Hi, I'd like you to start on a pneumatic gripper with two jaws that swing 90 degrees each, from parallel to right out of the way, so a robot can come straight down over a part. We build special grippers and sell through automation dealers, about 1,500 a year of this size. The dealers also repair them, so every seal has to be a standard size and come out with hand tools.

Rated payload is 0.6 kg, held by friction alone (take 0.2) 50 mm from the pivots at 6 bar, with three times the part's weight in hand. At 7 bar each jaw needs 3.5 N·m gripping from outside and 4.3 N·m from inside, both with the jaws parallel. It should open and close in under 0.3 s each at 6 bar, without the customer adding flow controls. With the air off, someone must be able to push the jaws open by hand. Closed, it has to fit in 40 x 60 x 130 mm and weigh under 550 g. Supply is unlubricated air at 2 to 7 bar from a 5/2 valve. Think dusty machines, -20 to 70 °C, and 5 million cycles on the first grease.

It must fit what customers own. The rear takes two 1/4-20 screws and two 1/8 inch dowels, on opposite diagonals of a 24 x 37 mm rectangle. It also mounts flat, 37 mm between screws: #10 from the front or 1/4-20 from the back, with two 1/8 inch dowels 12.5 mm nearer the jaws. Fingers use two 10-32 screws 18 mm apart with two 3/32 inch dowels 8 mm apart midway between. Hoses are 10-32 and leave from the front, because the jaws swing out to the sides. A sensing version follows on the same body, so leave places for 4 mm round magnetic switches and for brackets on M2.5 screws, 34.5 mm apart and 19.4 mm behind the pivots.

**Design reasoning**

**High torque only where the jaws grip**

The brief asks for 4.3 N·m per jaw, but only at parallel. During the rest of the 90 degrees a jaw moves just itself and its finger. That decides the mechanism.

A rack and two pinions would give the same torque all the way. Two jaws at 4.3 N·m through 90 degrees take 2 × 4.3 × 1.57 = 13.5 J, which at 7 bar is 19 cm³ of air. In a 40 mm thick body a 25 mm bore is about the limit once there are switch slots beside it, and its stroke would be 39 mm. That is 19 mm more than the layout below needs, and takes its 114 mm length past the 130 mm limit.

I choose a cam instead. One piston pushes a crosspiece with a roller at each end, and each roller runs in a straight slot in the heel of a jaw. Near closure the slot lies almost along the rod and wedges the jaw; in mid swing it lies across the rod and the jaw moves fast. One piston also keeps the jaws in step.

**Placing the slot**

The pivots are 42.5 mm apart and the rollers travel 7.75 mm inboard of them. The slot passes 5 mm from the pivot and leans 13.5 degrees to the jaw. At parallel the roller is 12.4 mm along the slot from the point nearest the pivot, so the lever is 12.4 / sin 13.5° = 53 mm. In mid swing it falls to about 7 mm. A stroke of 19.8 mm takes each jaw from 1.5 degrees past parallel to about 92 degrees open.

A slimmer wedge would grip harder but could lock. At the closed end the slot stands 12 degrees to the rod. One jaw pushed by hand drives the rod with tan 12° less roller friction, about 0.17 of its side thrust, against about 0.13 lost in the rod's guides.

**Why the pins carry rollers**

A bare pin sliding in the slot, at a greased friction of 0.08, would cut that 0.17 to 0.13, so a single jaw could stick. It would also bring the inside grip down to about 4.1 N·m, short of the target. So each 1/8 inch drive pin carries a hardened roller, 5.95 mm across in a 6 mm slot. At 4.3 N·m the roller presses with 4,300 / 12.4 = 347 N, a line contact of about 900 MPa. Jaw and roller must therefore both be hardened and ground.

**A 20 mm bore**

At 7 bar a 20 mm piston pushes 220 N. Less 12 N of seal drag, each jaw gets 104 N × 53 mm = 5.5 N·m, or about 4.5 after friction. Closing, the 8 mm rod takes its share of the area: 185 N gives 4.6 N·m, or about 3.8 after friction. A 16 mm bore would manage about 2.8 N·m opening, so it is out.

**When only one finger touches**

The jaws are tied together, so a finger that meets the part alone takes the whole thrust. Its roller then pushes sideways with about 700 N, beyond the end of the rod's guide. Around 1,000 N lands on the rod bush, or 18 MPa over 8 × 7 mm. Phosphor bronze carries that; the hardcoated aluminium alone would be a poor partner for a chromed rod. At the other end a filled PTFE band guides the piston and keeps its steel 0.2 mm off the bore.

The same load tries to prise the crosspiece off the rod, so the rod ends only 0.5 mm behind the pins' line. Piston and rod are one turned piece of C45, hard chromed.

**A body that is also the cylinder**

A separate tube would add two sealed joints and take up width. I bore the cylinder directly in 6061-T6 and hard anodise it, which also gives the pivot pins a hard bearing surface. At 1,500 a year an extrusion pays its way by supplying the two undercut switch slots, 3.1 mm at the mouth and 4.2 mm inside. The rest is machined. A die casting would need heavier tooling, and its pores would threaten the bore's finish.

The jaws run in a 12.6 mm slot between two 11.7 mm cheeks. Each 4.95 mm pivot pin carries about 450 N at the rating, which is 4 MPa over the two cheeks. The pin turns with its jaw, so the wear is spread along the long cheek bores.

**Jaws that take the fingers**

The jaws are 42CrMo4, 12.5 x 7 mm in the bar, with the finger screws 23.5 and 41.5 mm ahead of the pivot. The heel is thinned to a 5.5 mm tongue that enters the crosspiece's fork. Its slot is open at the end, so a jaw slides off its roller without the crosspiece being disturbed. A round shoulder and a 1.5 mm steel cover close most of the nose against dirt.

**Air from the front, with the speed built in**

The front ports sit beside the cylinder, so neither can be drilled straight into it. Each meets a passage drilled from the side, and a 1.5 mm feed hole goes on into the bore. In its stroke the piston seal never crosses either feed. The side openings are tapped 10-32 and plugged.

A bought M3 orifice insert in the floor of each front port limits the speed: 0.5 mm for the rear port, which opens the jaws, and 0.7 mm for the forward one. Drilling such a small hole in the body itself would mean a long, fragile drill, and a wrong size would scrap the body.

**Ends of the stroke**

Opening ends with a rubber pad on the rod bush. With nothing gripped, closing ends with the piston on the bore plug. A 22 mm circlip holds the plug. The piston has a 15 mm boss on which the sensing version can carry a magnet ring; this version has no magnet, so switches in its slots would see nothing.

**Assembly and service**

The bush, with its seal, is pressed in from the rear, then the piston follows. The crosspiece, rollers and pins go in from the nose, and one M3 screw holds them to the rod while a screwdriver holds the piston's slot. The jaws slide onto their rollers, and the pivot pins go in and are locked by set screws reached through the open nose. Plug, circlip, cover, port plugs and orifices follow.

For a reseal any air left in the cylinder is vented first, or it would shoot out the plug. Then the circlip comes out, and a screw in the blind M3 thread in the plug's outer face pulls it out. The piston can't push it out, since the crosspiece has only 0.5 mm left to move back, and a plug blown loose with air can hit someone. The thread is 3.5 mm long, with about π × 3 × 3.5 / 2 = 16 mm² in shear, so at 100 MPa it carries 1,600 N. A plug seal stuck ten times as hard as the 12 N drag of the moving seals would need 120 N. With the piston's slot in reach, cover, jaws and crosspiece come off, and the piston slides out at the rear. The three O-rings are 16 x 2, 7.65 x 1.78 and 17 x 1.5. The bush stays in the body.

**Check against the brief**

- Swing of 90 degrees each: met, about 92.
- Outside grip of 3.5 N·m at 7 bar: 3.8 estimated, to be tested.
- Inside grip of 4.3 N·m: 4.5 estimated, to be tested. If friction is 0.1 instead of 0.08 it falls to about 4.3, with nothing in hand. A shortfall in either grip calls for a larger bore, as a slimmer wedge could lock.
- Payload of 0.6 kg: about 3.2 N·m at 6 bar gives 64 N per finger at 50 mm, and 2 × 0.2 × 64 = 26 N, or 4.3 times the weight. To be tested with the grip. Five degrees off parallel the grip drops to about 0.6 of this, so fingers must be cut to close on the part at parallel.
- Under 0.3 s each way: about 0.13 s opening and 0.25 s closing estimated, to be tested. Anyone who uses the side ports bypasses the orifices and needs flow controls.
- Pushed open by hand: expected, but only after venting where the check valve named below is fitted, and with a thin margin on a single jaw; to be tested after ageing of the grease. Against 12 N of seal drag, both jaws together need 12 / (2 × 0.17) = 35 N at each roller, or 10 N at 50 mm. A single jaw has only 0.04 left, so it needs 300 N, or about 80 N at 50 mm; if that is too stiff, the wedge must be steeper, and the bore larger to keep the grip.
- Size: met, 36 x 53.5 x 113.8 mm closed against 40 x 60 x 130.
- Mass under 550 g: about 450 g estimated, to be weighed.
- Supply of 2 to 7 bar: 2 bar gives 63 N opening and 53 N closing, against 12 N of drag; leak test at 7 bar. The seals are greased at assembly, so the air needs no oil.
- Temperature, dust and 5 million cycles: nitrile and the greases suit the range; life to be tested. The rod has no wiper, so if dust wears its seal the bush must gain one. Fatigue of rod and rollers with one finger touching is still to be worked out.
- Mounting, finger, hose and sensor interfaces: met as drawn, with rear holes on 24 x 37 mm, flat screws 37 mm apart and dowels 12.5 mm ahead, finger screws 18 mm and dowels 8 mm apart, 10-32 front ports, 4.2 mm switch slots, and M2.5 holes 34.5 mm apart, 19.4 mm behind the pivots.
- Standard seals: met. Hand tools: expected, as the plug's thread carries far more than its seal can resist; pulling the plug by it, and hooking out the rod seal about 40 mm down the bore, are to be tested.

Two weak spots remain. Grip is lost with the air, since nothing locks or springs the jaws. A part could then fall on someone, so the manual warns of this and, wherever it could happen, calls for a double pilot-operated check valve in the hoses. It asks for one with a hand vent on each side that stays open, so that the jaws can still be pushed open. The valve belongs to the customer's hoses, so the model leaves it out. How long it holds a 0.6 kg part without supply, and both stroke times with it, are to be tested. And one blocked jaw puts about 3.2 N·m on the M3 rod joint, which starts to gape at about 3.6. The screw's preload can vary by more than that margin, so before release the joint needs more preload, such as from an M4 screw with room made for its head, and is then to be tested with one jaw blocked at 7 bar.

design.py (build123d, millimetres) builds the pieces and their assembly, and ends with product, the parts list, where each made piece names the folder of its shop programs. Its other words: bodies: what moves as one, the first standing still; joins: how the copies of a body hold; joints: a tree, each at 0 in the pose drawn; flexible: thin and springy; stops: copies that meet at the end of a range; loops: pins that close a linkage; order: each copy with the way it comes from, and how far; show: about six seconds of the product at work; stands: false if it is held, hung or bolted down; mounted: what a wall, door or bench holds; along: threaded on before the wire is fixed; yearly: how many are made in a year; spec: the ratings, loads, sizes and flows of such a product; drives: what moves each axis; tools: tool points with their payload.

FILE: design.py
"""Pneumatic angular gripper: 20 mm bore, double acting, two jaws that swing 90 degrees each."""
from math import cos, radians, sin, tan

from build123d import *


# Threads: major diameter, pitch, tap drill
M2_5 = (2.5, 0.45, 2.05)
M3 = (3, 0.5, 2.5)
M4 = (4, 0.7, 3.3)
UNF_10 = (4.83, 25.4 / 32, 4.05)  # 10-32 UNF
UNC_QUARTER = (6.35, 25.4 / 20, 5.1)  # 1/4-20 UNC
DRILL_POINT = 140
LEAD_IN, SMALL_LEAD_IN = 0.3, 0.2
SEAL_LEAD_IN, SEAL_LEAD_ANGLE = 0.4, 30  # where a seal passes
SEAL_LEAD_LENGTH = SEAL_LEAD_IN / tan(radians(SEAL_LEAD_ANGLE))
EDGE_BREAK, SMALL_EDGE_BREAK = 0.3, 0.2

# Greased for life at assembly; the air needs no oil
SEAL_GREASE = "NLGI 1 synthetic PTFE grease for nitrile seals"
CAM_GREASE = "NLGI 2 lithium complex EP grease with MoS2"

# Body. Its origin is the middle of the rear face; a size that ends in _AT is a distance from that face.
BODY_LENGTH = 81.8
BODY_THICK = 36
BODY_WIDTH = 49
CHEEK_WIDTH = 53.5
STEP_AT = 52
STEP_ANGLE = 30
NOSE_WIDTH = 34.5
NOSE_ANGLE = 15
JAW_SLOT = 12.6
PIVOT_AT = 66.5
PIVOT_SPACING = 42.5
PIVOT_D = 5
POCKET_AT = 50.3
POCKET_LENGTH = 43
POCKET_R = 5.5
FRONT, BACK, SIDE = -BODY_THICK / 2, BODY_THICK / 2, BODY_WIDTH / 2
PIVOT_Y = PIVOT_SPACING / 2
STEP_END_AT = STEP_AT + (CHEEK_WIDTH - BODY_WIDTH) / 2 * tan(radians(STEP_ANGLE))
CHEEK_END_AT = BODY_LENGTH - (CHEEK_WIDTH - NOSE_WIDTH) / 2 * tan(radians(NOSE_ANGLE))

# Cylinder
BORE = 20  # H8 over the hardcoat: honed oversize before it, and polished to Ra 0.4 after it
STROKE = 19.8  # sweeps 6.2 cm3
ROD_D = 8
RECESS_D = 22
RECESS_CHAMFER = 0.6
RING_GROOVE_AT = 1.7  # groove to DIN 472 for a 22 x 1 ring
RING_GROOVE_D, RING_GROOVE_WIDTH = 23, 1.1
PLUG_SEAT_AT = 4
BORE_FLOOR_AT = 44.2
BUSH_SEAT_D = 12  # H7, bored in line with the cylinder

# Air ports, 10-32 UNF: the rear one opens the jaws, the forward one closes them
PORTS_AT = (9, 35)
FRONT_PORT_Y = 12.5
SIDE_PORTS_X = (-5.5, 0.5)
FRONT_PORT_THREAD, FRONT_PORT_DRILL = 5.5, 6.8  # for a fitting's stud of up to 5 mm
SIDE_PORT_THREAD, SIDE_PORT_DRILL = 8.2, 9.5
SIDE_PASSAGE_D = UNF_10[2]
SIDE_PASSAGE_DEPTHS = (14, 13.5)  # to flat floors 1 mm from the bore
FEED_D = 1.5  # from each floor into the bore
FEEDS_X = (SIDE_PORTS_X[0] + 1, SIDE_PORTS_X[1])
FEEDS_AT = (PORTS_AT[0] - 0.5, PORTS_AT[1] + 1)  # at the ends of the tracks of the piston's seal and wear band

# The built-in restriction: an orifice insert, screwed into the floor of each front port after the hardcoat
ORIFICES_D = (0.5, 0.7)  # about 0.13 s to open and 0.25 s to close at 6 bar
RESTRICTOR_LENGTH, RESTRICTOR_SUNK = 3, 7.2
RESTRICTOR_THREAD = 11.5  # from the front face

# Mounting: #10 socket screws from the front, 1/4-20 UNC from the back and the rear, 1/8 inch dowels
MOUNT_Y = 18.5
MOUNT_AT = 20.5
COUNTERBORE_D, COUNTERBORE_DEPTH = 9.7, 5
BACK_THREAD = 12.5
BACK_DOWEL_AT = 33
REAR_X = 12
REAR_THREAD, REAR_DRILL = 9.5, 13.5
DOWEL_D = 25.4 / 8
DOWEL_PILOT = 3
DOWEL_DEPTH, DOWEL_DRILL = 4, 5
FIXTURE_HOLES = [(0, -18), (12, 12)]
FIXTURE_D, FIXTURE_DEPTH = 3, 4
REAR_THREADS = [(-REAR_X, -MOUNT_Y), (REAR_X, MOUNT_Y)]
REAR_DOWELS = [(-REAR_X, MOUNT_Y), (REAR_X, -MOUNT_Y)]

# Slots for 4 mm round switches, and seats for the sensor brackets
SWITCH_Y = 4
SWITCH_MOUTH = 3.1
SWITCH_D = 4.2
SWITCH_CENTRE = 3.3
SWITCH_ENTRY_WIDTH, SWITCH_ENTRY_DEPTH = 4.8, 5.6
SWITCH_ENTRY_AT = 51.4
SENSOR_Y = 34.5 / 2
SENSOR_AT = PIVOT_AT - 19.4
SENSOR_SEAT_WIDTH, SENSOR_SEAT_DEPTH = 7, 0.4
SENSOR_SEAT_Y = 11.5
SENSOR_THREAD, SENSOR_DRILL = 4, 5.5

ARROW_Y = -10.4
SIDE_ARROWS_X = (3.3, -8.2)
ARROW_NEAR, ARROW_FAR, ARROW_WIDTH, ARROW_BAR = 1, 3.8, 1.9, 2.4
ENGRAVE_WIDTH, ENGRAVE_DEPTH = 0.7, 0.2

# Jaw. Its origin is on the pivot, with the tip toward -z and the outer face toward +y.
JAW_WIDTH = JAW_SLOT - 0.1
JAW_THICK = 7
JAW_FACE = 4.5
JAW_LENGTH = 47.2
HEEL_LENGTH = 13.5
JAW_CORNER_R = 0.5
SHOULDER_R = 14
SHOULDER_FILLET = 3.5
HEEL_R = 6.5  # the heel swings clear of the rod
TONGUE = 5.5
TONGUE_STEP = 0.5  # ahead of the pivot
TONGUE_FILLET, TONGUE_ROOT_R = 5.7, 0.5  # the fillet leaves a full wall round the pivot bore for the quench
FINGER_HOLES = (23.5, 41.5)  # 10-32 UNF, ahead of the pivot
FINGER_DOWELS = (28.5, 36.5)
HEEL_HOLE, HEEL_DOWEL = -8, 8
JAW_DOWEL_D = 25.4 * 3 / 32  # 3/32 inch dowels
JAW_DOWEL_PILOT = 2.25
HEEL_THREAD, HEEL_DRILL = 4.8, 6.1
HEEL_DOWEL_DEPTH, HEEL_DOWEL_DRILL = 3.5, 4.5
SET_SCREW_ANGLE = 32  # from the jaw, so that a straight key passes the other jaw's tip
JAW_INNER = JAW_FACE - JAW_THICK
OVERCLOSE = 1.5  # degrees past parallel, with the piston home
OPEN_ANGLE = 92.4

# Cam: a roller on each drive pin runs in a slot that passes inboard of the pivot. Near closure the slot lies
# almost along the rod and wedges the jaw (lever 53 mm); in mid swing it lies across the rod (lever 7 mm).
# The wedge is never flatter than 12 degrees, so without air either jaw drives the piston back. The slot is
# open at the heel: it never acts as a stop, and a jaw comes off its roller without disturbing the driver.
DRIVE_PIN_D, DRIVE_PIN_LENGTH = 3.18, 11.1  # a 1/8 x 7/16 inch dowel
DRIVE_Y = 13.5  # from the rod to each drive pin
CAM_OFFSET = 5  # from the pivot to the slot's line
CAM_ANGLE = 13.5  # between slot and jaw
CAM_NEAR, CAM_FAR = 5, 14.1  # the ends of its flanks along that line; the near one is the grinding run-out
CAM_FLARE, CAM_FLARE_ANGLE = 4, 30  # lead-in for the roller
CAM_WIDTH = 6
ROLLER_D, ROLLER_WIDTH = CAM_WIDTH - 0.05, TONGUE + 0.2
ROLLER_BORE = DRIVE_PIN_D + 0.03  # ground to run on the bought dowel
DRIVE_OFFSET = PIVOT_Y - DRIVE_Y
WEDGE = CAM_ANGLE - OVERCLOSE
DRIVE_AT, PARALLEL_AT = (PIVOT_AT - (DRIVE_OFFSET * cos(radians(lean)) - CAM_OFFSET) / sin(radians(lean)) for lean in (WEDGE, CAM_ANGLE))

# Jaw driver. Its origin lies between the drive pins, with the rod toward +z.
DRIVER_WIDTH = JAW_SLOT - 0.8  # its forks meet the jaws' tongues before it can turn into the slot's walls
DRIVER_EYE_R = 3.3
FORK_GAP = TONGUE + 0.4
WEB_WIDTH, WEB_BOTTOM = 7, -2.7
WEB_TOP = 0.5  # the rod ends almost level with the pins, so that side thrust doesn't prise the joint
DRIVER_EYE_D = DRIVE_PIN_D - 0.015  # ground to a press fit on the bought dowel
DRIVER_HOLE = 3.4
DRIVER_SCREW_LENGTH = 10

# Piston and rod in one. Its origin is on the piston's rear face.
PISTON_AT = 9
PISTON_D = BORE - 0.4  # only the seal and the wear band touch the bore
PISTON_LAND = 0.8
PISTON_GROOVE_D, PISTON_GROOVE_WIDTH = 16.5, 2.5
BAND_GROOVE_D, BAND_GROOVE_WIDTH = 16.9, 2.5  # ISO 10766 housing for a 20 mm bore, over the chrome
BAND_THICK, BAND_WIDTH, BAND_GAP = 1.5, BAND_GROOVE_WIDTH - 0.1, 1
PISTON_LIP_D = PISTON_D - 1  # leaves the forward feed hole free at full stroke
PISTON_BOSS_D, PISTON_BOSS = 15, 2
PISTON_STOP_D, PISTON_STOP = 10, 1
HOLDING_SLOT_LENGTH, HOLDING_SLOT_WIDTH, HOLDING_SLOT_DEPTH = 12, 1.5, 1.8
ROD_PLAY = 0.04  # half of it goes to the chrome, which leaves H7/f7 in the bush
ROD_FILLET = 0.4
ROD_THREAD, ROD_DRILL = 8, 10
ROD_CENTRE_D, ROD_CENTRE_ANGLE = 3.8, 60
ROD_CENTRE_DEPTH = ROD_CENTRE_D / 2 / tan(radians(ROD_CENTRE_ANGLE / 2))
PAD_D, PAD_HOLE, PAD_THICK = PISTON_BOSS_D - 0.5, ROD_D, 1.5  # bonded to the boss
BAND_FROM = 2 * PISTON_LAND + PISTON_GROOVE_WIDTH
PISTON_HEAD = BAND_FROM + BAND_GROOVE_WIDTH + PISTON_LAND
PISTON_LENGTH = PISTON_HEAD + PISTON_BOSS
ROD_END = DRIVE_AT - WEB_TOP - PISTON_AT

# Rod bush: a bronze cartridge that carries the rod seal. Its origin is on the face that the shock pad strikes;
# that blow and the air both press its head onto the bore's floor.
BUSH_AT = PISTON_AT + PISTON_LENGTH + PAD_THICK + STROKE
BUSH_LENGTH = POCKET_AT - BUSH_AT
BUSH_HEAD_D, BUSH_HEAD = 16, BORE_FLOOR_AT - BUSH_AT
BUSH_D = BUSH_SEAT_D + 0.02  # a press fit
BUSH_LIP = 1
ROD_GROOVE_D, ROD_GROOVE_WIDTH = 11, 2.3

# Bore plug. Its origin is on the face that bears on the retaining ring.
RING_THICK = 1
PLUG_AT = RING_GROOVE_AT + RING_THICK
PLUG_FLANGE_D, PLUG_FLANGE = RECESS_D - 0.2, PLUG_SEAT_AT - PLUG_AT - 0.15
PLUG_D = BORE - 0.1
PLUG_LENGTH = PISTON_AT - PISTON_STOP - PLUG_AT
PLUG_GROOVE_D, PLUG_GROOVE_WIDTH, PLUG_LAND = 17.6, 2, 1
PLUG_BOSS_D, PLUG_BOSS = 12.6, 1.4
PLUG_THREAD, PLUG_DRILL = 3.5, 4.8  # M3, for a screw that pulls the plug out

PISTON_SEAL, ROD_SEAL, PLUG_SEAL = (16, 2), (7.65, 1.78), (17, 1.5)  # the rod's is AS568-011

# Pivot pin: it turns with its jaw and runs in the hardcoated cheeks
PIN_D = PIVOT_D - 0.05
PIN_LENGTH = 35.6
PIN_CHAMFER = 0.45
PIN_GROOVE_D, PIN_GROOVE_WIDTH = 4.2, 4.2
SET_SCREW_LENGTH = 10

# Cover, port plugs and label
COVER_THICK = 1.5
COVER_CORNER_R = 0.8
COVER_SCREWS = [(-12, 12), (12, -12)]
COVER_HOLE, COVER_COUNTERSINK = 3.6, 5.6  # for ISO 10642 M2.5
COVER_SCREW_LENGTH, COVER_THREAD, COVER_DRILL = 8, 7.5, 9
PORT_PLUG_LENGTH, PORT_PLUG_SUNK = 25.4 / 4, 0.6
LABEL_WIDTH, LABEL_HEIGHT, LABEL_THICK, LABEL_R = 26, 13, 0.1, 1
LABEL_X, LABEL_AT = 0.8, 24.1

DOWN = (Align.CENTER, Align.CENTER, Align.MAX)
UP = (Align.CENTER, Align.CENTER, Align.MIN)


def cone_height(d):
    """The height of a drill's point."""
    return d / 2 / tan(radians(DRILL_POINT / 2))


def cam_point(along):
    """(y, z) of a point on the cam slot's middle line, on the jaw."""
    lean = radians(CAM_ANGLE)
    return (-CAM_OFFSET * cos(lean) - along * sin(lean), -CAM_OFFSET * sin(lean) + along * cos(lean))


def arrow_strokes(opening):
    """The lines of a port's symbol: two arrowheads that point away from a bar, or toward it."""
    base, tip = (ARROW_NEAR, ARROW_FAR) if opening else (ARROW_FAR, ARROW_NEAR)
    heads = [[(s * tip, 0), (s * base, ARROW_WIDTH / 2), (s * base, -ARROW_WIDTH / 2), (s * tip, 0)] for s in (1, -1)]
    return [*heads, [(0, -ARROW_BAR / 2), (0, ARROW_BAR / 2)]]


def hole_form(d, depth, pilot=None, pilot_depth=None, lead_in=LEAD_IN):
    """A blind hole down from z = 0: chamfered mouth, tapped or reamed length, pilot and drill point."""
    pilot, pilot_depth = pilot or d, pilot_depth or depth
    mouth = [(d / 2 + lead_in, 0), (d / 2, -lead_in)] if lead_in else [(d / 2, 0)]
    step = [(d / 2, -depth), (pilot / 2, -depth)] if pilot < d else []
    with BuildPart(mode=Mode.PRIVATE) as form:
        with BuildSketch(Plane.XZ):
            Polygon((0, 0), *mouth, *step, (pilot / 2, -pilot_depth), (0, -pilot_depth - cone_height(pilot)), align=None)
        revolve(axis=Axis.Z)
    return form.part


def through_form(d, length, lead_in=LEAD_IN):
    """A through hole down from z = 0, chamfered at both ends."""
    with BuildPart(mode=Mode.PRIVATE) as form:
        with BuildSketch(Plane.XZ):
            Polygon((0, 0), (d / 2 + lead_in, 0), (d / 2, -lead_in), (d / 2, lead_in - length), (d / 2 + lead_in, -length), (0, -length), align=None)
        revolve(axis=Axis.Z)
    return form.part


def facing(normal, points):
    """A place at each point, with z along a face's outward normal."""
    return [Plane(origin=point, z_dir=normal).location for point in points]


def body_half_outline():
    """(y, z) down one side of the body."""
    return [(SIDE, 0), (SIDE, -STEP_AT), (CHEEK_WIDTH / 2, -STEP_END_AT), (CHEEK_WIDTH / 2, -CHEEK_END_AT), (NOSE_WIDTH / 2, -BODY_LENGTH)]


def make_body():
    front_face = Plane.YZ.offset(FRONT)
    port_side = Plane.XZ.offset(-SIDE)
    dowel = hole_form(DOWEL_D, DOWEL_DEPTH, DOWEL_PILOT, DOWEL_DRILL)
    with BuildPart() as body:
        # Outline
        with BuildSketch(Plane.YZ):
            half = body_half_outline()
            Polygon(*[(-y, z) for y, z in half], *reversed(half), align=None)
        extrude(amount=BODY_THICK / 2, both=True)
        faces = body.faces()
        chamfer({*faces.sort_by(Axis.X)[0].edges(), *faces.sort_by(Axis.X)[-1].edges(), *faces.sort_by(Axis.Z)[-1].edges()}, EDGE_BREAK)

        # Jaw slot, and the driver's pocket in its floor
        with Locations((0, 0, -STEP_AT)):
            Box(JAW_SLOT, 2 * CHEEK_WIDTH, BODY_LENGTH, align=DOWN, mode=Mode.SUBTRACT)
        with BuildSketch(Plane.XY.offset(-STEP_AT)):
            RectangleRounded(JAW_SLOT, POCKET_LENGTH, POCKET_R)
        extrude(amount=STEP_AT - POCKET_AT, mode=Mode.SUBTRACT)
        with BuildSketch(Plane.XZ):
            with Locations((0, -BODY_LENGTH)):
                Trapezoid(JAW_SLOT + 2 * LEAD_IN, 2 * LEAD_IN, 45, align=(Align.CENTER, Align.MIN))
        extrude(amount=CHEEK_WIDTH, both=True, mode=Mode.SUBTRACT)
        with BuildSketch(Plane.XY.offset(-STEP_AT)):
            with PolarLocations(CHEEK_WIDTH / 2, 2, start_angle=90), Locations(Rot(0, 0, 90)):
                Trapezoid(JAW_SLOT + 2 * SMALL_EDGE_BREAK, 2 * SMALL_EDGE_BREAK, 45, align=(Align.CENTER, Align.MIN))
        extrude(amount=-BODY_LENGTH, mode=Mode.SUBTRACT)

        # Cylinder: plug recess, ring groove, bore and the rod bush's seat
        with BuildSketch(Plane.XZ):
            steps = [
                (RECESS_D + 2 * RECESS_CHAMFER, 0), (RECESS_D, RECESS_CHAMFER),
                (RECESS_D, RING_GROOVE_AT), (RING_GROOVE_D, RING_GROOVE_AT),
                (RING_GROOVE_D, RING_GROOVE_AT + RING_GROOVE_WIDTH), (RECESS_D, RING_GROOVE_AT + RING_GROOVE_WIDTH),
                (RECESS_D, PLUG_SEAT_AT), (BORE + 2 * SEAL_LEAD_IN, PLUG_SEAT_AT), (BORE, PLUG_SEAT_AT + SEAL_LEAD_LENGTH),
                (BORE, BORE_FLOOR_AT), (BUSH_SEAT_D + 2 * LEAD_IN, BORE_FLOOR_AT), (BUSH_SEAT_D, BORE_FLOOR_AT + LEAD_IN), (BUSH_SEAT_D, STEP_AT),
            ]
            Polygon((0, 0), *[(d / 2, -at) for d, at in steps], (0, -STEP_AT), align=None)
        revolve(axis=Axis.Z, mode=Mode.SUBTRACT)

        # Switch slots, opened out along the cheeks so that a switch drops in
        with BuildSketch():
            with Locations([(FRONT + SWITCH_CENTRE, s * SWITCH_Y) for s in (1, -1)]):
                Circle(SWITCH_D / 2)
                Rectangle(2 * SWITCH_CENTRE, SWITCH_MOUTH, align=(Align.MAX, Align.CENTER))
        extrude(amount=-BODY_LENGTH, mode=Mode.SUBTRACT)
        with BuildSketch(front_face):
            for s in (1, -1):
                SlotCenterPoint((s * SWITCH_Y, -BODY_LENGTH), (s * SWITCH_Y, -SWITCH_ENTRY_AT), SWITCH_ENTRY_WIDTH)
        extrude(amount=SWITCH_ENTRY_DEPTH, mode=Mode.SUBTRACT)
        lips = body.edges().group_by(Axis.X)[0].filter_by_position(Axis.Y, -2 * SWITCH_Y, 2 * SWITCH_Y)
        chamfer(lips.filter_by(Axis.Y, reverse=True), SMALL_EDGE_BREAK)

        # Sensor bracket seats
        with BuildSketch(front_face):
            for s in (1, -1):
                SlotCenterPoint((s * SIDE, -SENSOR_AT), (s * SENSOR_SEAT_Y, -SENSOR_AT), SENSOR_SEAT_WIDTH)
        extrude(amount=SENSOR_SEAT_DEPTH, mode=Mode.SUBTRACT)
        with Locations(facing((-1, 0, 0), [(FRONT + SENSOR_SEAT_DEPTH, s * SENSOR_Y, -SENSOR_AT) for s in (1, -1)])):
            add(hole_form(M2_5[0], SENSOR_THREAD, M2_5[2], SENSOR_DRILL), mode=Mode.SUBTRACT)

        # Pivot bores
        with Locations(facing((-1, 0, 0), [(FRONT, s * PIVOT_Y, -PIVOT_AT) for s in (1, -1)])):
            add(through_form(PIVOT_D, BODY_THICK), mode=Mode.SUBTRACT)

        # Each front port leads through its restrictor's seat to the passage of its side port, and a feed hole on into the bore
        for at, x, depth in zip(PORTS_AT, SIDE_PORTS_X, SIDE_PASSAGE_DEPTHS):
            with Locations(facing((-1, 0, 0), [(FRONT, FRONT_PORT_Y, -at)])):
                add(hole_form(UNF_10[0], FRONT_PORT_THREAD, UNF_10[2], FRONT_PORT_DRILL), mode=Mode.SUBTRACT)
                add(hole_form(M3[0], RESTRICTOR_THREAD, M3[2], x - FRONT, lead_in=0), mode=Mode.SUBTRACT)
            with Locations(facing((0, 1, 0), [(x, SIDE, -at)])):
                add(hole_form(UNF_10[0], SIDE_PORT_THREAD, UNF_10[2], SIDE_PORT_DRILL), mode=Mode.SUBTRACT)
                Cylinder(SIDE_PASSAGE_D / 2, depth, align=DOWN, mode=Mode.SUBTRACT)
        with Locations(facing((0, 1, 0), [(x, SIDE, -at) for x, at in zip(FEEDS_X, FEEDS_AT)])):
            Cylinder(FEED_D / 2, SIDE, align=DOWN, mode=Mode.SUBTRACT)

        # Mounting holes through the body, and dowel holes in the back
        with Locations(facing((-1, 0, 0), [(FRONT, s * MOUNT_Y, -MOUNT_AT) for s in (1, -1)])):
            CounterBoreHole(UNC_QUARTER[2] / 2, COUNTERBORE_D / 2, COUNTERBORE_DEPTH)
            Cone(COUNTERBORE_D / 2, COUNTERBORE_D / 2 + SMALL_EDGE_BREAK, SMALL_EDGE_BREAK, align=DOWN, mode=Mode.SUBTRACT)
        with Locations(facing((1, 0, 0), [(BACK, s * MOUNT_Y, -MOUNT_AT) for s in (1, -1)])):
            add(hole_form(UNC_QUARTER[0], BACK_THREAD, UNC_QUARTER[2], BODY_THICK / 2), mode=Mode.SUBTRACT)
        with Locations(facing((1, 0, 0), [(BACK, s * MOUNT_Y, -BACK_DOWEL_AT) for s in (1, -1)])):
            add(dowel, mode=Mode.SUBTRACT)

        # Rear face
        with Locations(REAR_THREADS):
            add(hole_form(UNC_QUARTER[0], REAR_THREAD, UNC_QUARTER[2], REAR_DRILL, SMALL_LEAD_IN), mode=Mode.SUBTRACT)
        with Locations(REAR_DOWELS):
            add(dowel, mode=Mode.SUBTRACT)
        with Locations(FIXTURE_HOLES):
            add(hole_form(FIXTURE_D, FIXTURE_DEPTH), mode=Mode.SUBTRACT)

        # Cover screws
        with Locations(facing((0, 0, -1), [(x, y, -BODY_LENGTH) for x, y in COVER_SCREWS])):
            add(hole_form(M2_5[0], COVER_THREAD, M2_5[2], COVER_DRILL), mode=Mode.SUBTRACT)

        # Arrows that tell which port opens and which closes
        for plane, middles in ((front_face, (ARROW_Y, ARROW_Y)), (port_side, SIDE_ARROWS_X)):
            with BuildSketch(plane):
                for middle, at, opening in zip(middles, PORTS_AT, (True, False)):
                    for stroke in arrow_strokes(opening):
                        points = [Vector(middle + a, b - at) for a, b in stroke]
                        for start, end in zip(points, points[1:]):
                            SlotCenterPoint((start + end) / 2, end, ENGRAVE_WIDTH)
            extrude(amount=ENGRAVE_DEPTH, mode=Mode.SUBTRACT)
    return body.part


def jaw_outline():
    """Bar, round shoulder and heel. The shoulder keeps the gap to the cover under 2 mm through the swing."""
    with BuildSketch(Plane.YZ, mode=Mode.PRIVATE) as outline:
        with Locations((JAW_FACE, HEEL_LENGTH)):
            Rectangle(JAW_THICK, HEEL_LENGTH + JAW_LENGTH, align=Align.MAX)
            Rectangle(JAW_FACE + SHOULDER_R, HEEL_LENGTH, align=Align.MAX)
        with BuildLine():
            arc = CenterArc((0, 0), SHOULDER_R, 180, 90)
            Polyline(arc @ 1, (0, 0), arc @ 0)
        make_face()
        fillet(outline.vertices().sort_by_distance((JAW_INNER, -SHOULDER_R))[0], SHOULDER_FILLET)
        fillet(outline.vertices().sort_by_distance((-SHOULDER_R, HEEL_LENGTH))[0], HEEL_R)
        corners = [(JAW_FACE, HEEL_LENGTH), (JAW_FACE, -JAW_LENGTH), (JAW_INNER, -JAW_LENGTH)]
        fillet([outline.vertices().sort_by_distance(corner)[0] for corner in corners], JAW_CORNER_R)
    return outline.sketch


def cam_slot(width):
    """A round end, two straight flanks and a flared mouth."""
    flank, flare = CAM_FAR - CAM_NEAR, CAM_FLARE * tan(radians(CAM_FLARE_ANGLE))
    half = [(width / 2, 0), (width / 2, flank), (width / 2 + flare, flank + CAM_FLARE)]
    with BuildSketch(Plane.YZ, mode=Mode.PRIVATE) as slot:
        with Locations(Location(cam_point(CAM_NEAR), CAM_ANGLE)):
            Circle(width / 2)
            Polygon(*half, *[(-across, along) for across, along in reversed(half)], align=None)
    return slot.sketch


def make_jaw():
    outward = (0, 1, 0)
    with BuildPart() as jaw:
        extrude(jaw_outline(), amount=JAW_WIDTH / 2, both=True)
        rims = jaw.edges().group_by(Axis.X)
        chamfer(rims[0] + rims[-1], EDGE_BREAK)

        # The heel is thinned from both sides to a tongue that enters the driver's fork
        with BuildPart(mode=Mode.SUBTRACT) as reliefs:
            with BuildSketch(Plane.YZ.offset(TONGUE / 2)):
                with Locations((JAW_INNER, -TONGUE_STEP)):
                    RectangleRounded(2 * SHOULDER_R, 2 * HEEL_LENGTH, TONGUE_FILLET, align=(Align.MAX, Align.MIN))
            extrude(amount=JAW_WIDTH)
            fillet(reliefs.edges().group_by(Axis.X)[0], TONGUE_ROOT_R)
            mirror(about=Plane.YZ)

        # Cam slot and pivot bore
        extrude(cam_slot(CAM_WIDTH), amount=JAW_WIDTH, both=True, mode=Mode.SUBTRACT)
        with Locations(facing((1, 0, 0), [(JAW_WIDTH / 2, 0, 0)])):
            add(through_form(PIVOT_D, JAW_WIDTH), mode=Mode.SUBTRACT)

        # Set screw for the pivot pin
        with Locations(Rot(180 - SET_SCREW_ANGLE, 0, 0)):
            Cylinder(M4[0] / 2, SHOULDER_R + 1, align=UP, mode=Mode.SUBTRACT)

        # Tapped holes and dowel holes for the user's fingers
        with Locations(facing(outward, [(0, JAW_FACE, -ahead) for ahead in FINGER_HOLES])):
            add(through_form(UNF_10[0], JAW_THICK), mode=Mode.SUBTRACT)
        with Locations(facing(outward, [(0, JAW_FACE, -ahead) for ahead in FINGER_DOWELS])):
            add(through_form(JAW_DOWEL_D, JAW_THICK, SMALL_LEAD_IN), mode=Mode.SUBTRACT)
        with Locations(facing(outward, [(0, JAW_FACE, -HEEL_HOLE)])):
            add(hole_form(UNF_10[0], HEEL_THREAD, UNF_10[2], HEEL_DRILL), mode=Mode.SUBTRACT)
        with Locations(facing(outward, [(0, JAW_FACE, -HEEL_DOWEL)])):
            add(hole_form(JAW_DOWEL_D, HEEL_DOWEL_DEPTH, JAW_DOWEL_PILOT, HEEL_DOWEL_DRILL, SMALL_LEAD_IN), mode=Mode.SUBTRACT)
    return jaw.part


def driver_outline():
    """A crosspiece with two eyes."""
    with BuildSketch(Plane.YZ, mode=Mode.PRIVATE) as outline:
        SlotCenterToCenter(2 * DRIVE_Y, 2 * DRIVER_EYE_R)
    return outline.sketch


def make_jaw_driver():
    with BuildPart() as driver:
        extrude(driver_outline(), amount=DRIVER_WIDTH / 2, both=True)

        # A groove all round leaves two cheeks on a web; their chamfers lead the tongues into the forks
        with BuildSketch(Plane.YZ):
            Rectangle(PIVOT_SPACING, PIVOT_SPACING)
            with Locations((0, WEB_BOTTOM)):
                Rectangle(WEB_WIDTH, WEB_TOP - WEB_BOTTOM, align=(Align.CENTER, Align.MIN), mode=Mode.SUBTRACT)
        extrude(amount=FORK_GAP / 2, both=True, mode=Mode.SUBTRACT)
        chamfer([edge for face in driver.faces().filter_by(Axis.X) for edge in face.outer_wire().edges()], LEAD_IN)

        # Eyes for the drive pins
        with Locations(facing((1, 0, 0), [(DRIVER_WIDTH / 2, s * DRIVE_Y, 0) for s in (1, -1)])):
            add(through_form(DRIVER_EYE_D, DRIVER_WIDTH), mode=Mode.SUBTRACT)

        # Pilot for the rod, and the screw's hole
        with Locations((0, 0, DRIVER_EYE_R)):
            CounterBoreHole(DRIVER_HOLE / 2, ROD_D / 2, DRIVER_EYE_R - WEB_TOP)
            Cone(ROD_D / 2, ROD_D / 2 + LEAD_IN, LEAD_IN, align=DOWN, mode=Mode.SUBTRACT)
    return driver.part


def make_cam_roller():
    with BuildPart() as roller:
        Cylinder(ROLLER_D / 2, ROLLER_WIDTH)
        Hole(ROLLER_BORE / 2)
        chamfer(roller.edges().filter_by(GeomType.CIRCLE), SMALL_LEAD_IN)
    return roller.part


def piston_rod_profile():
    """(diameter, z) along the outside, from the rod's end to the stop behind the piston."""
    rod, groove_end, band_end = ROD_D - ROD_PLAY, PISTON_LAND + PISTON_GROOVE_WIDTH, BAND_FROM + BAND_GROOVE_WIDTH
    return [
        (rod - 2 * SEAL_LEAD_IN, -ROD_END), (rod, SEAL_LEAD_LENGTH - ROD_END), (rod, -PISTON_LENGTH),
        (PISTON_BOSS_D - 2 * EDGE_BREAK, -PISTON_LENGTH), (PISTON_BOSS_D, EDGE_BREAK - PISTON_LENGTH), (PISTON_BOSS_D, -PISTON_HEAD),
        (PISTON_LIP_D - 2 * LEAD_IN, -PISTON_HEAD), (PISTON_LIP_D, LEAD_IN - PISTON_HEAD),
        (PISTON_LIP_D, -band_end), (BAND_GROOVE_D, -band_end), (BAND_GROOVE_D, -BAND_FROM), (PISTON_D, -BAND_FROM),
        (PISTON_D, -groove_end), (PISTON_GROOVE_D, -groove_end), (PISTON_GROOVE_D, -PISTON_LAND), (PISTON_D, -PISTON_LAND),
        (PISTON_D, -LEAD_IN), (PISTON_D - 2 * LEAD_IN, 0), (PISTON_STOP_D, 0),
        (PISTON_STOP_D, PISTON_STOP - EDGE_BREAK), (PISTON_STOP_D - 2 * EDGE_BREAK, PISTON_STOP),
    ]


def make_piston_rod():
    with BuildPart() as piston:
        with BuildSketch(Plane.XZ) as half:
            Polygon((0, -ROD_END), *[(d / 2, z) for d, z in piston_rod_profile()], (0, PISTON_STOP), align=None)
            roots = [(ROD_D / 2, -PISTON_LENGTH), (PISTON_BOSS_D / 2, -PISTON_HEAD), (PISTON_STOP_D / 2, 0)]
            fillet([half.vertices().sort_by_distance(root)[0] for root in roots], ROD_FILLET)
        revolve(axis=Axis.Z)
        with Locations(facing((0, 0, -1), [(0, 0, -ROD_END)])):
            add(hole_form(M3[0], ROD_THREAD, M3[2], ROD_DRILL, lead_in=0), mode=Mode.SUBTRACT)
            Cone(0, ROD_CENTRE_D / 2, ROD_CENTRE_DEPTH, align=DOWN, mode=Mode.SUBTRACT)
        # A screwdriver holds the piston here while the driver's screw is tightened
        with BuildSketch(Plane.XY.offset(PISTON_STOP)):
            SlotOverall(HOLDING_SLOT_LENGTH, HOLDING_SLOT_WIDTH)
        extrude(amount=-HOLDING_SLOT_DEPTH, mode=Mode.SUBTRACT)
    return piston.part


def rod_bush_profile():
    """(diameter, z) along the outside, from the shank's end to the face of the head."""
    return [
        (BUSH_D - 2 * SMALL_LEAD_IN, -BUSH_LENGTH), (BUSH_D, SEAL_LEAD_LENGTH - BUSH_LENGTH), (BUSH_D, -BUSH_HEAD),
        (BUSH_HEAD_D - 2 * EDGE_BREAK, -BUSH_HEAD), (BUSH_HEAD_D, EDGE_BREAK - BUSH_HEAD), (BUSH_HEAD_D, -EDGE_BREAK), (BUSH_HEAD_D - 2 * EDGE_BREAK, 0),
    ]


def make_rod_bush():
    with BuildPart() as bush:
        with BuildSketch(Plane.XZ):
            Polygon((0, -BUSH_LENGTH), *[(d / 2, z) for d, z in rod_bush_profile()], (0, 0), align=None)
        revolve(axis=Axis.Z)
        add(through_form(ROD_D, BUSH_LENGTH), mode=Mode.SUBTRACT)
        with Locations((0, 0, -BUSH_LIP)):
            Cylinder(ROD_GROOVE_D / 2, ROD_GROOVE_WIDTH, align=DOWN, mode=Mode.SUBTRACT)
    return bush.part


def make_bore_plug():
    groove_end = PLUG_LENGTH - PLUG_LAND
    steps = [
        (PLUG_D - 2 * LEAD_IN, -PLUG_LENGTH), (PLUG_D, LEAD_IN - PLUG_LENGTH),
        (PLUG_D, -groove_end), (PLUG_GROOVE_D, -groove_end), (PLUG_GROOVE_D, PLUG_GROOVE_WIDTH - groove_end), (PLUG_D, PLUG_GROOVE_WIDTH - groove_end),
        (PLUG_D, -PLUG_FLANGE), (PLUG_FLANGE_D, -PLUG_FLANGE), (PLUG_FLANGE_D, 0),
        (PLUG_BOSS_D, 0), (PLUG_BOSS_D, PLUG_BOSS - EDGE_BREAK), (PLUG_BOSS_D - 2 * EDGE_BREAK, PLUG_BOSS),
    ]
    with BuildPart() as plug:
        with BuildSketch(Plane.XZ):
            Polygon((0, -PLUG_LENGTH), *[(d / 2, z) for d, z in steps], (0, PLUG_BOSS), align=None)
        revolve(axis=Axis.Z)
        with Locations((0, 0, PLUG_BOSS)):
            add(hole_form(M3[0], PLUG_THREAD, M3[2], PLUG_DRILL), mode=Mode.SUBTRACT)
    return plug.part


def make_pivot_pin():
    with BuildPart() as pin:
        Cylinder(PIN_D / 2, PIN_LENGTH)
        chamfer(pin.edges().filter_by(GeomType.CIRCLE), PIN_CHAMFER)
        with BuildSketch(Plane.XZ):
            with Locations((PIN_GROOVE_D / 2, 0)):
                Rectangle(PIN_D, PIN_GROOVE_WIDTH, align=(Align.MIN, Align.CENTER))
        revolve(axis=Axis.Z, mode=Mode.SUBTRACT)
    return pin.part


def make_cover():
    with BuildPart() as cover:
        with BuildSketch():
            RectangleRounded(BODY_THICK, NOSE_WIDTH, COVER_CORNER_R)
            for s in (1, -1):
                SlotCenterPoint((FRONT, s * SWITCH_Y), (FRONT + SWITCH_CENTRE, s * SWITCH_Y), SWITCH_MOUTH, mode=Mode.SUBTRACT)
        extrude(amount=COVER_THICK)
        with Locations(facing((0, 0, -1), [(x, y, 0) for x, y in COVER_SCREWS])):
            CounterSinkHole(COVER_HOLE / 2, COVER_COUNTERSINK / 2, counter_sink_angle=90)
    return cover.part


def make_shock_pad():
    with BuildPart() as pad:
        with BuildSketch():
            Circle(PAD_D / 2)
            Circle(PAD_HOLE / 2, mode=Mode.SUBTRACT)
        extrude(amount=PAD_THICK)
    return pad.part


def make_o_ring(bore, cord):
    with BuildPart() as ring:
        Torus((bore + cord) / 2, cord / 2)
    return ring.part


def make_wear_band():
    """A scarf-cut guide ring, as it sits in its groove."""
    with BuildPart() as band:
        Cylinder(BAND_GROOVE_D / 2 + BAND_THICK, BAND_WIDTH)
        Hole(BAND_GROOVE_D / 2)
        chamfer(band.edges().filter_by(GeomType.CIRCLE), SMALL_LEAD_IN)
        with Locations(Location((BORE / 2, 0, 0), (45, 0, 0))):
            Box(BORE / 2, BAND_GAP, BORE / 2, mode=Mode.SUBTRACT)
    return band.part


def make_retaining_ring():
    """DIN 472, 22 x 1, as it sits in its groove."""
    back, waist, lug_circle, lug_d, lug_angle, gap, eye = 2.5, 1.4, 9.4, 4.6, 28, 4.5, 2
    outer = RING_GROOVE_D / 2
    with BuildPart() as ring:
        with BuildSketch():
            Circle(outer)
            with Locations(((back - waist) / 2, 0)):
                Circle(outer - (back + waist) / 2, mode=Mode.SUBTRACT)
            with PolarLocations(lug_circle, 2, start_angle=-lug_angle, angular_range=2 * lug_angle, endpoint=True):
                Circle(lug_d / 2)
                Circle(eye / 2, mode=Mode.SUBTRACT)
            Circle(outer, mode=Mode.INTERSECT)
            Rectangle(RING_GROOVE_D, gap, align=(Align.MIN, Align.CENTER), mode=Mode.SUBTRACT)
        extrude(amount=RING_THICK)
    return ring.part


def make_drive_pin():
    """ASME B18.8.2 hardened dowel."""
    with BuildPart() as pin:
        Cylinder(DRIVE_PIN_D / 2, DRIVE_PIN_LENGTH)
        chamfer(pin.edges().filter_by(GeomType.CIRCLE), LEAD_IN)
    return pin.part


def make_driver_screw():
    """ISO 4762, M3."""
    head_d, head_height, key, socket = 5.5, 3, 2.5, 1.6
    with BuildPart() as screw:
        Cylinder(head_d / 2, head_height, align=UP)
        Cylinder(M3[0] / 2, DRIVER_SCREW_LENGTH, align=DOWN)
        rims = screw.edges().filter_by(GeomType.CIRCLE).sort_by(Axis.Z)
        chamfer([rims[0], rims[-1]], LEAD_IN)
        with BuildSketch(Plane.XY.offset(head_height)):
            RegularPolygon(key / 2, 6, major_radius=False)
        extrude(amount=-socket, mode=Mode.SUBTRACT)
    return screw.part


def make_cover_screw():
    """ISO 10642, M2.5."""
    head_height, key, socket = (COVER_COUNTERSINK - M2_5[0]) / 2, 1.5, 1.1
    with BuildPart() as screw:
        Cylinder(M2_5[0] / 2, COVER_SCREW_LENGTH, align=DOWN)
        chamfer(screw.edges().sort_by(Axis.Z)[0], LEAD_IN)
        Cone(M2_5[0] / 2, COVER_COUNTERSINK / 2, head_height, align=DOWN)
        with BuildSketch():
            RegularPolygon(key / 2, 6, major_radius=False)
        extrude(amount=-socket, mode=Mode.SUBTRACT)
    return screw.part


def make_set_screw(d, length, key, socket):
    """A headless socket screw, down from z = 0."""
    with BuildPart() as screw:
        Cylinder(d / 2, length, align=DOWN)
        chamfer(screw.edges().filter_by(GeomType.CIRCLE), d / 10)
        with BuildSketch():
            RegularPolygon(key / 2, 6, major_radius=False)
        extrude(amount=-socket, mode=Mode.SUBTRACT)
    return screw.part


def make_restrictor(orifice):
    """A socket orifice insert with the outside of ISO 4026 M3, down from z = 0."""
    with BuildPart() as restrictor:
        add(make_set_screw(M3[0], RESTRICTOR_LENGTH, key=1.5, socket=1.5))
        Hole(orifice / 2)
    return restrictor.part


def make_label():
    with BuildPart() as label:
        with BuildSketch():
            RectangleRounded(LABEL_WIDTH, LABEL_HEIGHT, LABEL_R)
        extrude(amount=LABEL_THICK)
    return label.part

TOP = PIVOT_AT + JAW_LENGTH + JAW_FACE * sin(radians(OVERCLOSE))
PIVOT_Z, DRIVE_Z = TOP - PIVOT_AT, TOP - DRIVE_AT

if __name__ == "__main__":
    jaw, pivot_pin, drive_pin, cam_roller, cover_screw = make_jaw(), make_pivot_pin(), make_drive_pin(), make_cam_roller(), make_cover_screw()
    set_screw = make_set_screw(M4[0], SET_SCREW_LENGTH, key=2, socket=3.9)
    port_plug = make_set_screw(UNF_10[0], PORT_PLUG_LENGTH, key=2.4, socket=2)
    pivots = [Rot(0, 0, turn) * Location((0, PIVOT_Y, PIVOT_Z), (-OVERCLOSE, 0, 0)) for turn in (0, 180)]
    in_shoulder = Rot(180 - SET_SCREW_ANGLE, 0, 0) * Pos(0, 0, PIN_GROOVE_D / 2 + SET_SCREW_LENGTH)
    assembly = Compound(children=[
        Location((0, 0, TOP)) * make_body(),  # Body-1
        Location((0, 0, TOP - BUSH_AT)) * make_rod_bush(),  # Rod bush-1
        Location((0, 0, TOP - BUSH_AT - BUSH_LIP - ROD_GROOVE_WIDTH / 2)) * make_o_ring(*ROD_SEAL),  # Rod seal-1
        Location((0, 0, TOP - PISTON_AT)) * make_piston_rod(),  # Piston rod-1
        Location((0, 0, TOP - PISTON_AT - PISTON_LAND - PISTON_GROOVE_WIDTH / 2)) * make_o_ring(PISTON_GROOVE_D, PISTON_SEAL[1]),  # Piston seal-1
        Location((0, 0, TOP - PISTON_AT - BAND_FROM - BAND_GROOVE_WIDTH / 2)) * make_wear_band(),  # Wear band-1
        Location((0, 0, TOP - PISTON_AT - PISTON_LENGTH - PAD_THICK)) * make_shock_pad(),  # Shock pad-1
        Location((0, 0, DRIVE_Z)) * make_jaw_driver(),  # Jaw driver-1
        Location((0, 0, DRIVE_Z + WEB_BOTTOM), (180, 0, 0)) * make_driver_screw(),  # Driver screw-1
        *[Location((0, s * DRIVE_Y, DRIVE_Z), (0, 90, 0)) * drive_pin for s in (1, -1)],  # Drive pin
        *[Location((0, s * DRIVE_Y, DRIVE_Z), (0, 90, 0)) * cam_roller for s in (1, -1)],  # Cam roller
        *[pivot * jaw for pivot in pivots],  # Jaw
        *[pivot * Rot(0, 90, 0) * pivot_pin for pivot in pivots],  # Pivot pin
        *[pivot * in_shoulder * set_screw for pivot in pivots],  # Pivot set screw
        Location((0, 0, TOP - PLUG_AT)) * make_bore_plug(),  # Bore plug-1
        Location((0, 0, TOP - PLUG_AT - PLUG_LENGTH + PLUG_LAND + PLUG_GROOVE_WIDTH / 2)) * make_o_ring(*PLUG_SEAL),  # Plug seal-1
        Location((0, 0, TOP - PLUG_AT), (0, 0, 225)) * make_retaining_ring(),  # Retaining ring-1
        Location((0, 0, TOP - BODY_LENGTH - COVER_THICK)) * make_cover(),  # Cover-1
        *[Location((x, y, TOP - BODY_LENGTH - COVER_THICK), (180, 0, 0)) * cover_screw for x, y in COVER_SCREWS],  # Cover screw
        *[Location((x, SIDE - PORT_PLUG_SUNK, TOP - at), (-90, 0, 0)) * port_plug for x, at in zip(SIDE_PORTS_X, PORTS_AT)],  # Port plug
        Location((FRONT + RESTRICTOR_SUNK, FRONT_PORT_Y, TOP - PORTS_AT[0]), (0, -90, 0)) * make_restrictor(ORIFICES_D[0]),  # Rear restrictor-1
        Location((FRONT + RESTRICTOR_SUNK, FRONT_PORT_Y, TOP - PORTS_AT[1]), (0, -90, 0)) * make_restrictor(ORIFICES_D[1]),  # Forward restrictor-1
        Location((LABEL_X, -SIDE, TOP - LABEL_AT), (90, 0, 0)) * make_label(),  # Label-1
    ])

JAWS = (("port jaw", 1, 1), ("label jaw", 2, -1))  # body, copy, side
RESTRICTORS = ("Rear restrictor", "Forward restrictor")
MOST_BAR = 7
THRUST, PEAK_THRUST = 188, 220  # N at 6 and 7 bar
GRIP_TORQUES = ((994 * MOST_BAR / 2, 1), (1221 * MOST_BAR / 2, -1))

product = {
    "name": "Pneumatic angular gripper, 20 mm bore, 180 degrees",
    "yearly": 1500,
    "pieces": {
        "Body": {"folder": "body", "material": "aluminium 6061-T6", "finish": "#55544b anodised aluminium"},
        "Jaw": {"folder": "jaw", "material": "alloy steel 42CrMo4", "finish": "#4d3630 oxidised steel"},
        "Jaw driver": {"folder": "jaw_driver", "material": "alloy steel 42CrMo4", "finish": "blackened steel"},
        "Piston rod": {"folder": "piston_rod", "material": "steel C45", "finish": "chrome"},
        "Rod bush": {"folder": "rod_bush", "material": "phosphor bronze", "finish": "bronze"},
        "Cam roller": {"folder": "cam_roller", "material": "bearing steel 100Cr6", "finish": "steel"},
        "Pivot pin": {"folder": "pivot_pin", "material": "bearing steel 100Cr6", "finish": "steel"},
        "Bore plug": {"folder": "bore_plug", "material": "aluminium 6061-T6", "finish": "#8a7558 anodised aluminium"},
        "Cover": {"folder": "cover", "material": "steel DC01", "finish": "#50504c phosphated steel"},
        "Shock pad": {"folder": "shock_pad", "material": "rubber NBR", "finish": "black rubber"},  # 90 Shore A
        "Piston seal": {"bought": "ORING {}x{}".format(*PISTON_SEAL), "material": "rubber NBR"},
        "Rod seal": {"bought": "ORING {}x{}".format(*ROD_SEAL), "material": "rubber NBR"},
        "Plug seal": {"bought": "ORING {}x{}".format(*PLUG_SEAL), "material": "rubber NBR"},
        "Wear band": {"bought": f"ISO 10766 piston guide ring {BORE} x {BAND_GROOVE_D} x {BAND_GROOVE_WIDTH}, carbon-filled PTFE, scarf cut",
                      "material": "PTFE", "finish": "dark grey plastic", "grams": 0.4, "flexible": True},
        "Retaining ring": {"bought": "DIN 472 internal circlip 22 x 1", "material": "spring steel", "finish": "blackened steel", "grams": 1.1, "flexible": True},
        "Drive pin": {"bought": "ASME B18.8.2 hardened dowel pin 1/8 x 7/16 inch", "material": "bearing steel 100Cr6", "finish": "steel", "grams": 0.7},
        "Driver screw": {"bought": f"ISO4762 M3x{DRIVER_SCREW_LENGTH}"},  # class 12.9, tightened to 1.9 N m
        "Pivot set screw": {"bought": f"ISO4026 M4x{SET_SCREW_LENGTH}"},
        "Cover screw": {"bought": f"ISO10642 M2.5x{COVER_SCREW_LENGTH}", "finish": "blackened steel"},
        "Port plug": {"bought": "10-32 UNF x 1/4 socket port plug with thread sealant", "material": "steel", "finish": "#6b6244 steel", "grams": 0.7,
                      "threads": [{"male": True, "d": UNF_10[0], "pitch": UNF_10[1], "from": [0, 0, 0], "to": [0, 0, -PORT_PLUG_LENGTH]}]},
        **{name: {"bought": f"M3 x {RESTRICTOR_LENGTH} hexagon socket orifice insert, bore {d} mm", "material": "stainless steel 303", "finish": "stainless steel", "grams": 0.13,
                  "threads": [{"male": True, "d": M3[0], "pitch": M3[1], "from": [0, 0, 0], "to": [0, 0, -RESTRICTOR_LENGTH]}]}
           for name, d in zip(RESTRICTORS, ORIFICES_D)},
        "Label": {"bought": f"self-adhesive polyester label {LABEL_WIDTH} x {LABEL_HEIGHT}", "material": "PET", "finish": "#c4c8cc plastic", "grams": 0.05},
    },
    "bodies": {
        "body": ["Body-1"],
        "piston": ["Piston rod-1", "Piston seal-1", "Wear band-1", "Shock pad-1", "Jaw driver-1", "Driver screw-1", "Drive pin-1", "Drive pin-2"],
        **{name: [f"Jaw-{n}", f"Pivot pin-{n}", f"Pivot set screw-{n}"] for name, n, s in JAWS},
        **{f"{name} roller": [f"Cam roller-{n}"] for name, n, s in JAWS},
    },
    "joins": [
        ["Rod bush-1", "Body-1", "press"],  # with anaerobic retaining compound, which seals the seat
        ["Wear band-1", "Piston rod-1", "snap"],
        ["Shock pad-1", "Piston rod-1", "glue"],
        *[[f"Drive pin-{n}", "Jaw driver-1", "press"] for n in (1, 2)],  # a shouldered punch sinks each 0.35, clear of the slot's walls
        ["Retaining ring-1", "Body-1", "snap"],  # closed with pliers and let go in its groove
        ["Label-1", "Body-1", "glue"],
        # Removable threadlocker on the screws, and thread sealant on the port plugs and restrictors
        ["Driver screw-1", "Piston rod-1", "glue"],
        *[[f"Pivot set screw-{n}", f"Jaw-{n}", "glue"] for n in (1, 2)],
        *[[f"{piece}-{n}", "Body-1", "glue"] for piece in ("Cover screw", "Port plug") for n in (1, 2)],
        *[[f"{name}-1", "Body-1", "glue"] for name in RESTRICTORS],  # a key with a stop collar sets each level with its port's floor
    ],
    "joints": [
        {"name": "stroke", "type": "slide", "on": "body", "moves": "piston", "at": [0, 0, TOP - PISTON_AT], "axis": [0, 0, -1], "range": [0, STROKE]},
        *[{"name": name, "type": "hinge", "on": "body", "moves": name, "at": [0, s * PIVOT_Y, PIVOT_Z], "axis": [s, 0, 0], "range": [0, OVERCLOSE + OPEN_ANGLE]} for name, n, s in JAWS],
        *[{"name": f"{name} roller", "type": "hinge", "on": "piston", "moves": f"{name} roller", "at": [0, s * DRIVE_Y, DRIVE_Z], "axis": [s, 0, 0]} for name, n, s in JAWS],
    ],
    "loops": [
        {"between": [name, f"{name} roller"], "type": "slot", "at": [0, s * DRIVE_Y, DRIVE_Z], "axis": [1, 0, 0], "along": [0, s * sin(radians(WEDGE)), -cos(radians(WEDGE))]}
        for name, n, s in JAWS
    ],
    "stops": [
        {"joint": "stroke", "at": 0, "between": ["Piston rod-1", "Bore plug-1"]},
        {"joint": "stroke", "at": STROKE, "between": ["Shock pad-1", "Rod bush-1"]},
    ],
    # Supply: air at 2 to 7 bar from a 5/2 valve outside, through the two front ports. The gripper has no electrics.
    # The figures are those of opening; closing, the piston pulls with 158 N at 6 bar and runs at about 75 mm/s
    "drives": [{"joint": "stroke", "by": ["Body-1", "Piston rod-1"], "rated": THRUST, "peak": PEAK_THRUST, "speed": 150, "brake": False}],
    "tools": [{"on": "Jaw-1", "at": [0, 0, PIVOT_Z - FINGER_HOLES[1]], "payload_kg": 0.6}],
    "order": [
        {"put": ["Body-1"]},
        {"group": "bush", "steps": [{"put": ["Rod bush-1"]}, {"put": ["Rod seal-1"], "from": [0, 0, 1], "travel": 10, "grease": f"{SEAL_GREASE}: groove and bush bore"}]},
        {"put": ["@bush"], "from": [0, 0, 1], "travel": 60},
        {"group": "piston", "steps": [
            {"put": ["Piston rod-1"]},
            {"put": ["Shock pad-1"], "from": [0, 0, -1], "travel": 45},
            {"put": ["Wear band-1"], "from": [0, 0, -1], "travel": 45},
            {"put": ["Piston seal-1"], "from": [0, 0, 1], "travel": 10},
        ]},
        {"put": ["@piston"], "from": [0, 0, 1], "travel": 60, "grease": f"{SEAL_GREASE}: 0.3 g on bore, seal, band and rod"},
        {"group": "driver", "steps": [
            {"put": ["Jaw driver-1"]},
            {"put": ["Cam roller-1", "Cam roller-2"], "from": [0, 0, -1], "travel": 15, "grease": f"{CAM_GREASE}: roller bores"},
            {"put": ["Drive pin-1", "Drive pin-2"], "from": [-1, 0, 0], "travel": 20},
        ]},
        {"put": ["@driver"], "from": [0, 0, -1], "travel": 45},
        {"put": ["Driver screw-1"], "from": [0, 0, -1], "travel": 45},
        *[{"put": [f"Jaw-{n}"], "from": [0, s * sin(radians(WEDGE)), -cos(radians(WEDGE))], "travel": 40, "grease": f"{CAM_GREASE}: 0.5 g in the cam slot and on both sides"}
          for name, n, s in JAWS],
        {"put": ["Pivot pin-1", "Pivot pin-2"], "from": [-1, 0, 0], "travel": 45, "grease": f"{CAM_GREASE}: pivot bores"},
        *[{"put": [f"Pivot set screw-{n}"], "from": [0, -s * sin(radians(SET_SCREW_ANGLE + OVERCLOSE)), -cos(radians(SET_SCREW_ANGLE + OVERCLOSE))], "travel": 25} for name, n, s in JAWS],
        {"group": "plug", "steps": [{"put": ["Bore plug-1"]}, {"put": ["Plug seal-1"], "from": [0, 0, -1], "travel": 10}]},
        {"put": ["@plug"], "from": [0, 0, 1], "travel": 20, "grease": f"{SEAL_GREASE}: plug seal"},
        {"put": ["Retaining ring-1"], "from": [0, 0, 1], "travel": 15},
        {"put": ["Cover-1"], "from": [0, 0, -1], "travel": 40},
        {"put": ["Cover screw-1", "Cover screw-2"], "from": [0, 0, -1], "travel": 45},
        {"put": ["Port plug-1", "Port plug-2"], "from": [0, 1, 0], "travel": 15},
        {"put": [f"{name}-1" for name in RESTRICTORS], "from": [-1, 0, 0], "travel": 15},
        {"put": ["Label-1"], "from": [0, -1, 0], "travel": 15},
    ],
    "show": [
        {"move": {"stroke": STROKE}, "seconds": 1.2},
        {"move": {"stroke": PARALLEL_AT - DRIVE_AT}, "seconds": 1.8},
        {"move": {"stroke": STROKE}, "seconds": 1.2},
        {"move": {"stroke": 0}, "seconds": 1.8},
    ],
    "stands": False,
    "mounted": ["Body-1"],
    "spec": {
        "grams": 450,
        "mates": [["Body-1", "1/4-20"], ["Body-1", "M2.5"]],
        "size": [BODY_THICK, CHEEK_WIDTH, TOP],
        "work": [{"drive": "stroke", "by": "fluid", "out": "port jaw", "travel": 90, "rated": THRUST}],
        "loads": [
            {"in": "Body-1", "bar": MOST_BAR},
            *[{"on": f"Jaw-{n}", "newtons": torque / FINGER_HOLES[1], "way": [0, s * way, 0], "at": [0, s * PIVOT_Y, PIVOT_Z - FINGER_HOLES[1]]}
              for name, n, s in JAWS for torque, way in GRIP_TORQUES],
        ],
        # Each port both fills and vents its own chamber; "out" is that chamber
        "flows": [
            {"of": "air", "bar": MOST_BAR, "in": [FRONT + 1, FRONT_PORT_Y, TOP - port_at], "out": [0, -(BORE + PISTON_STOP_D) / 4, TOP - at], "bore": orifice}
            for port_at, at, orifice in zip(PORTS_AT, FEEDS_AT, ORIFICES_D)
        ],
    },
}
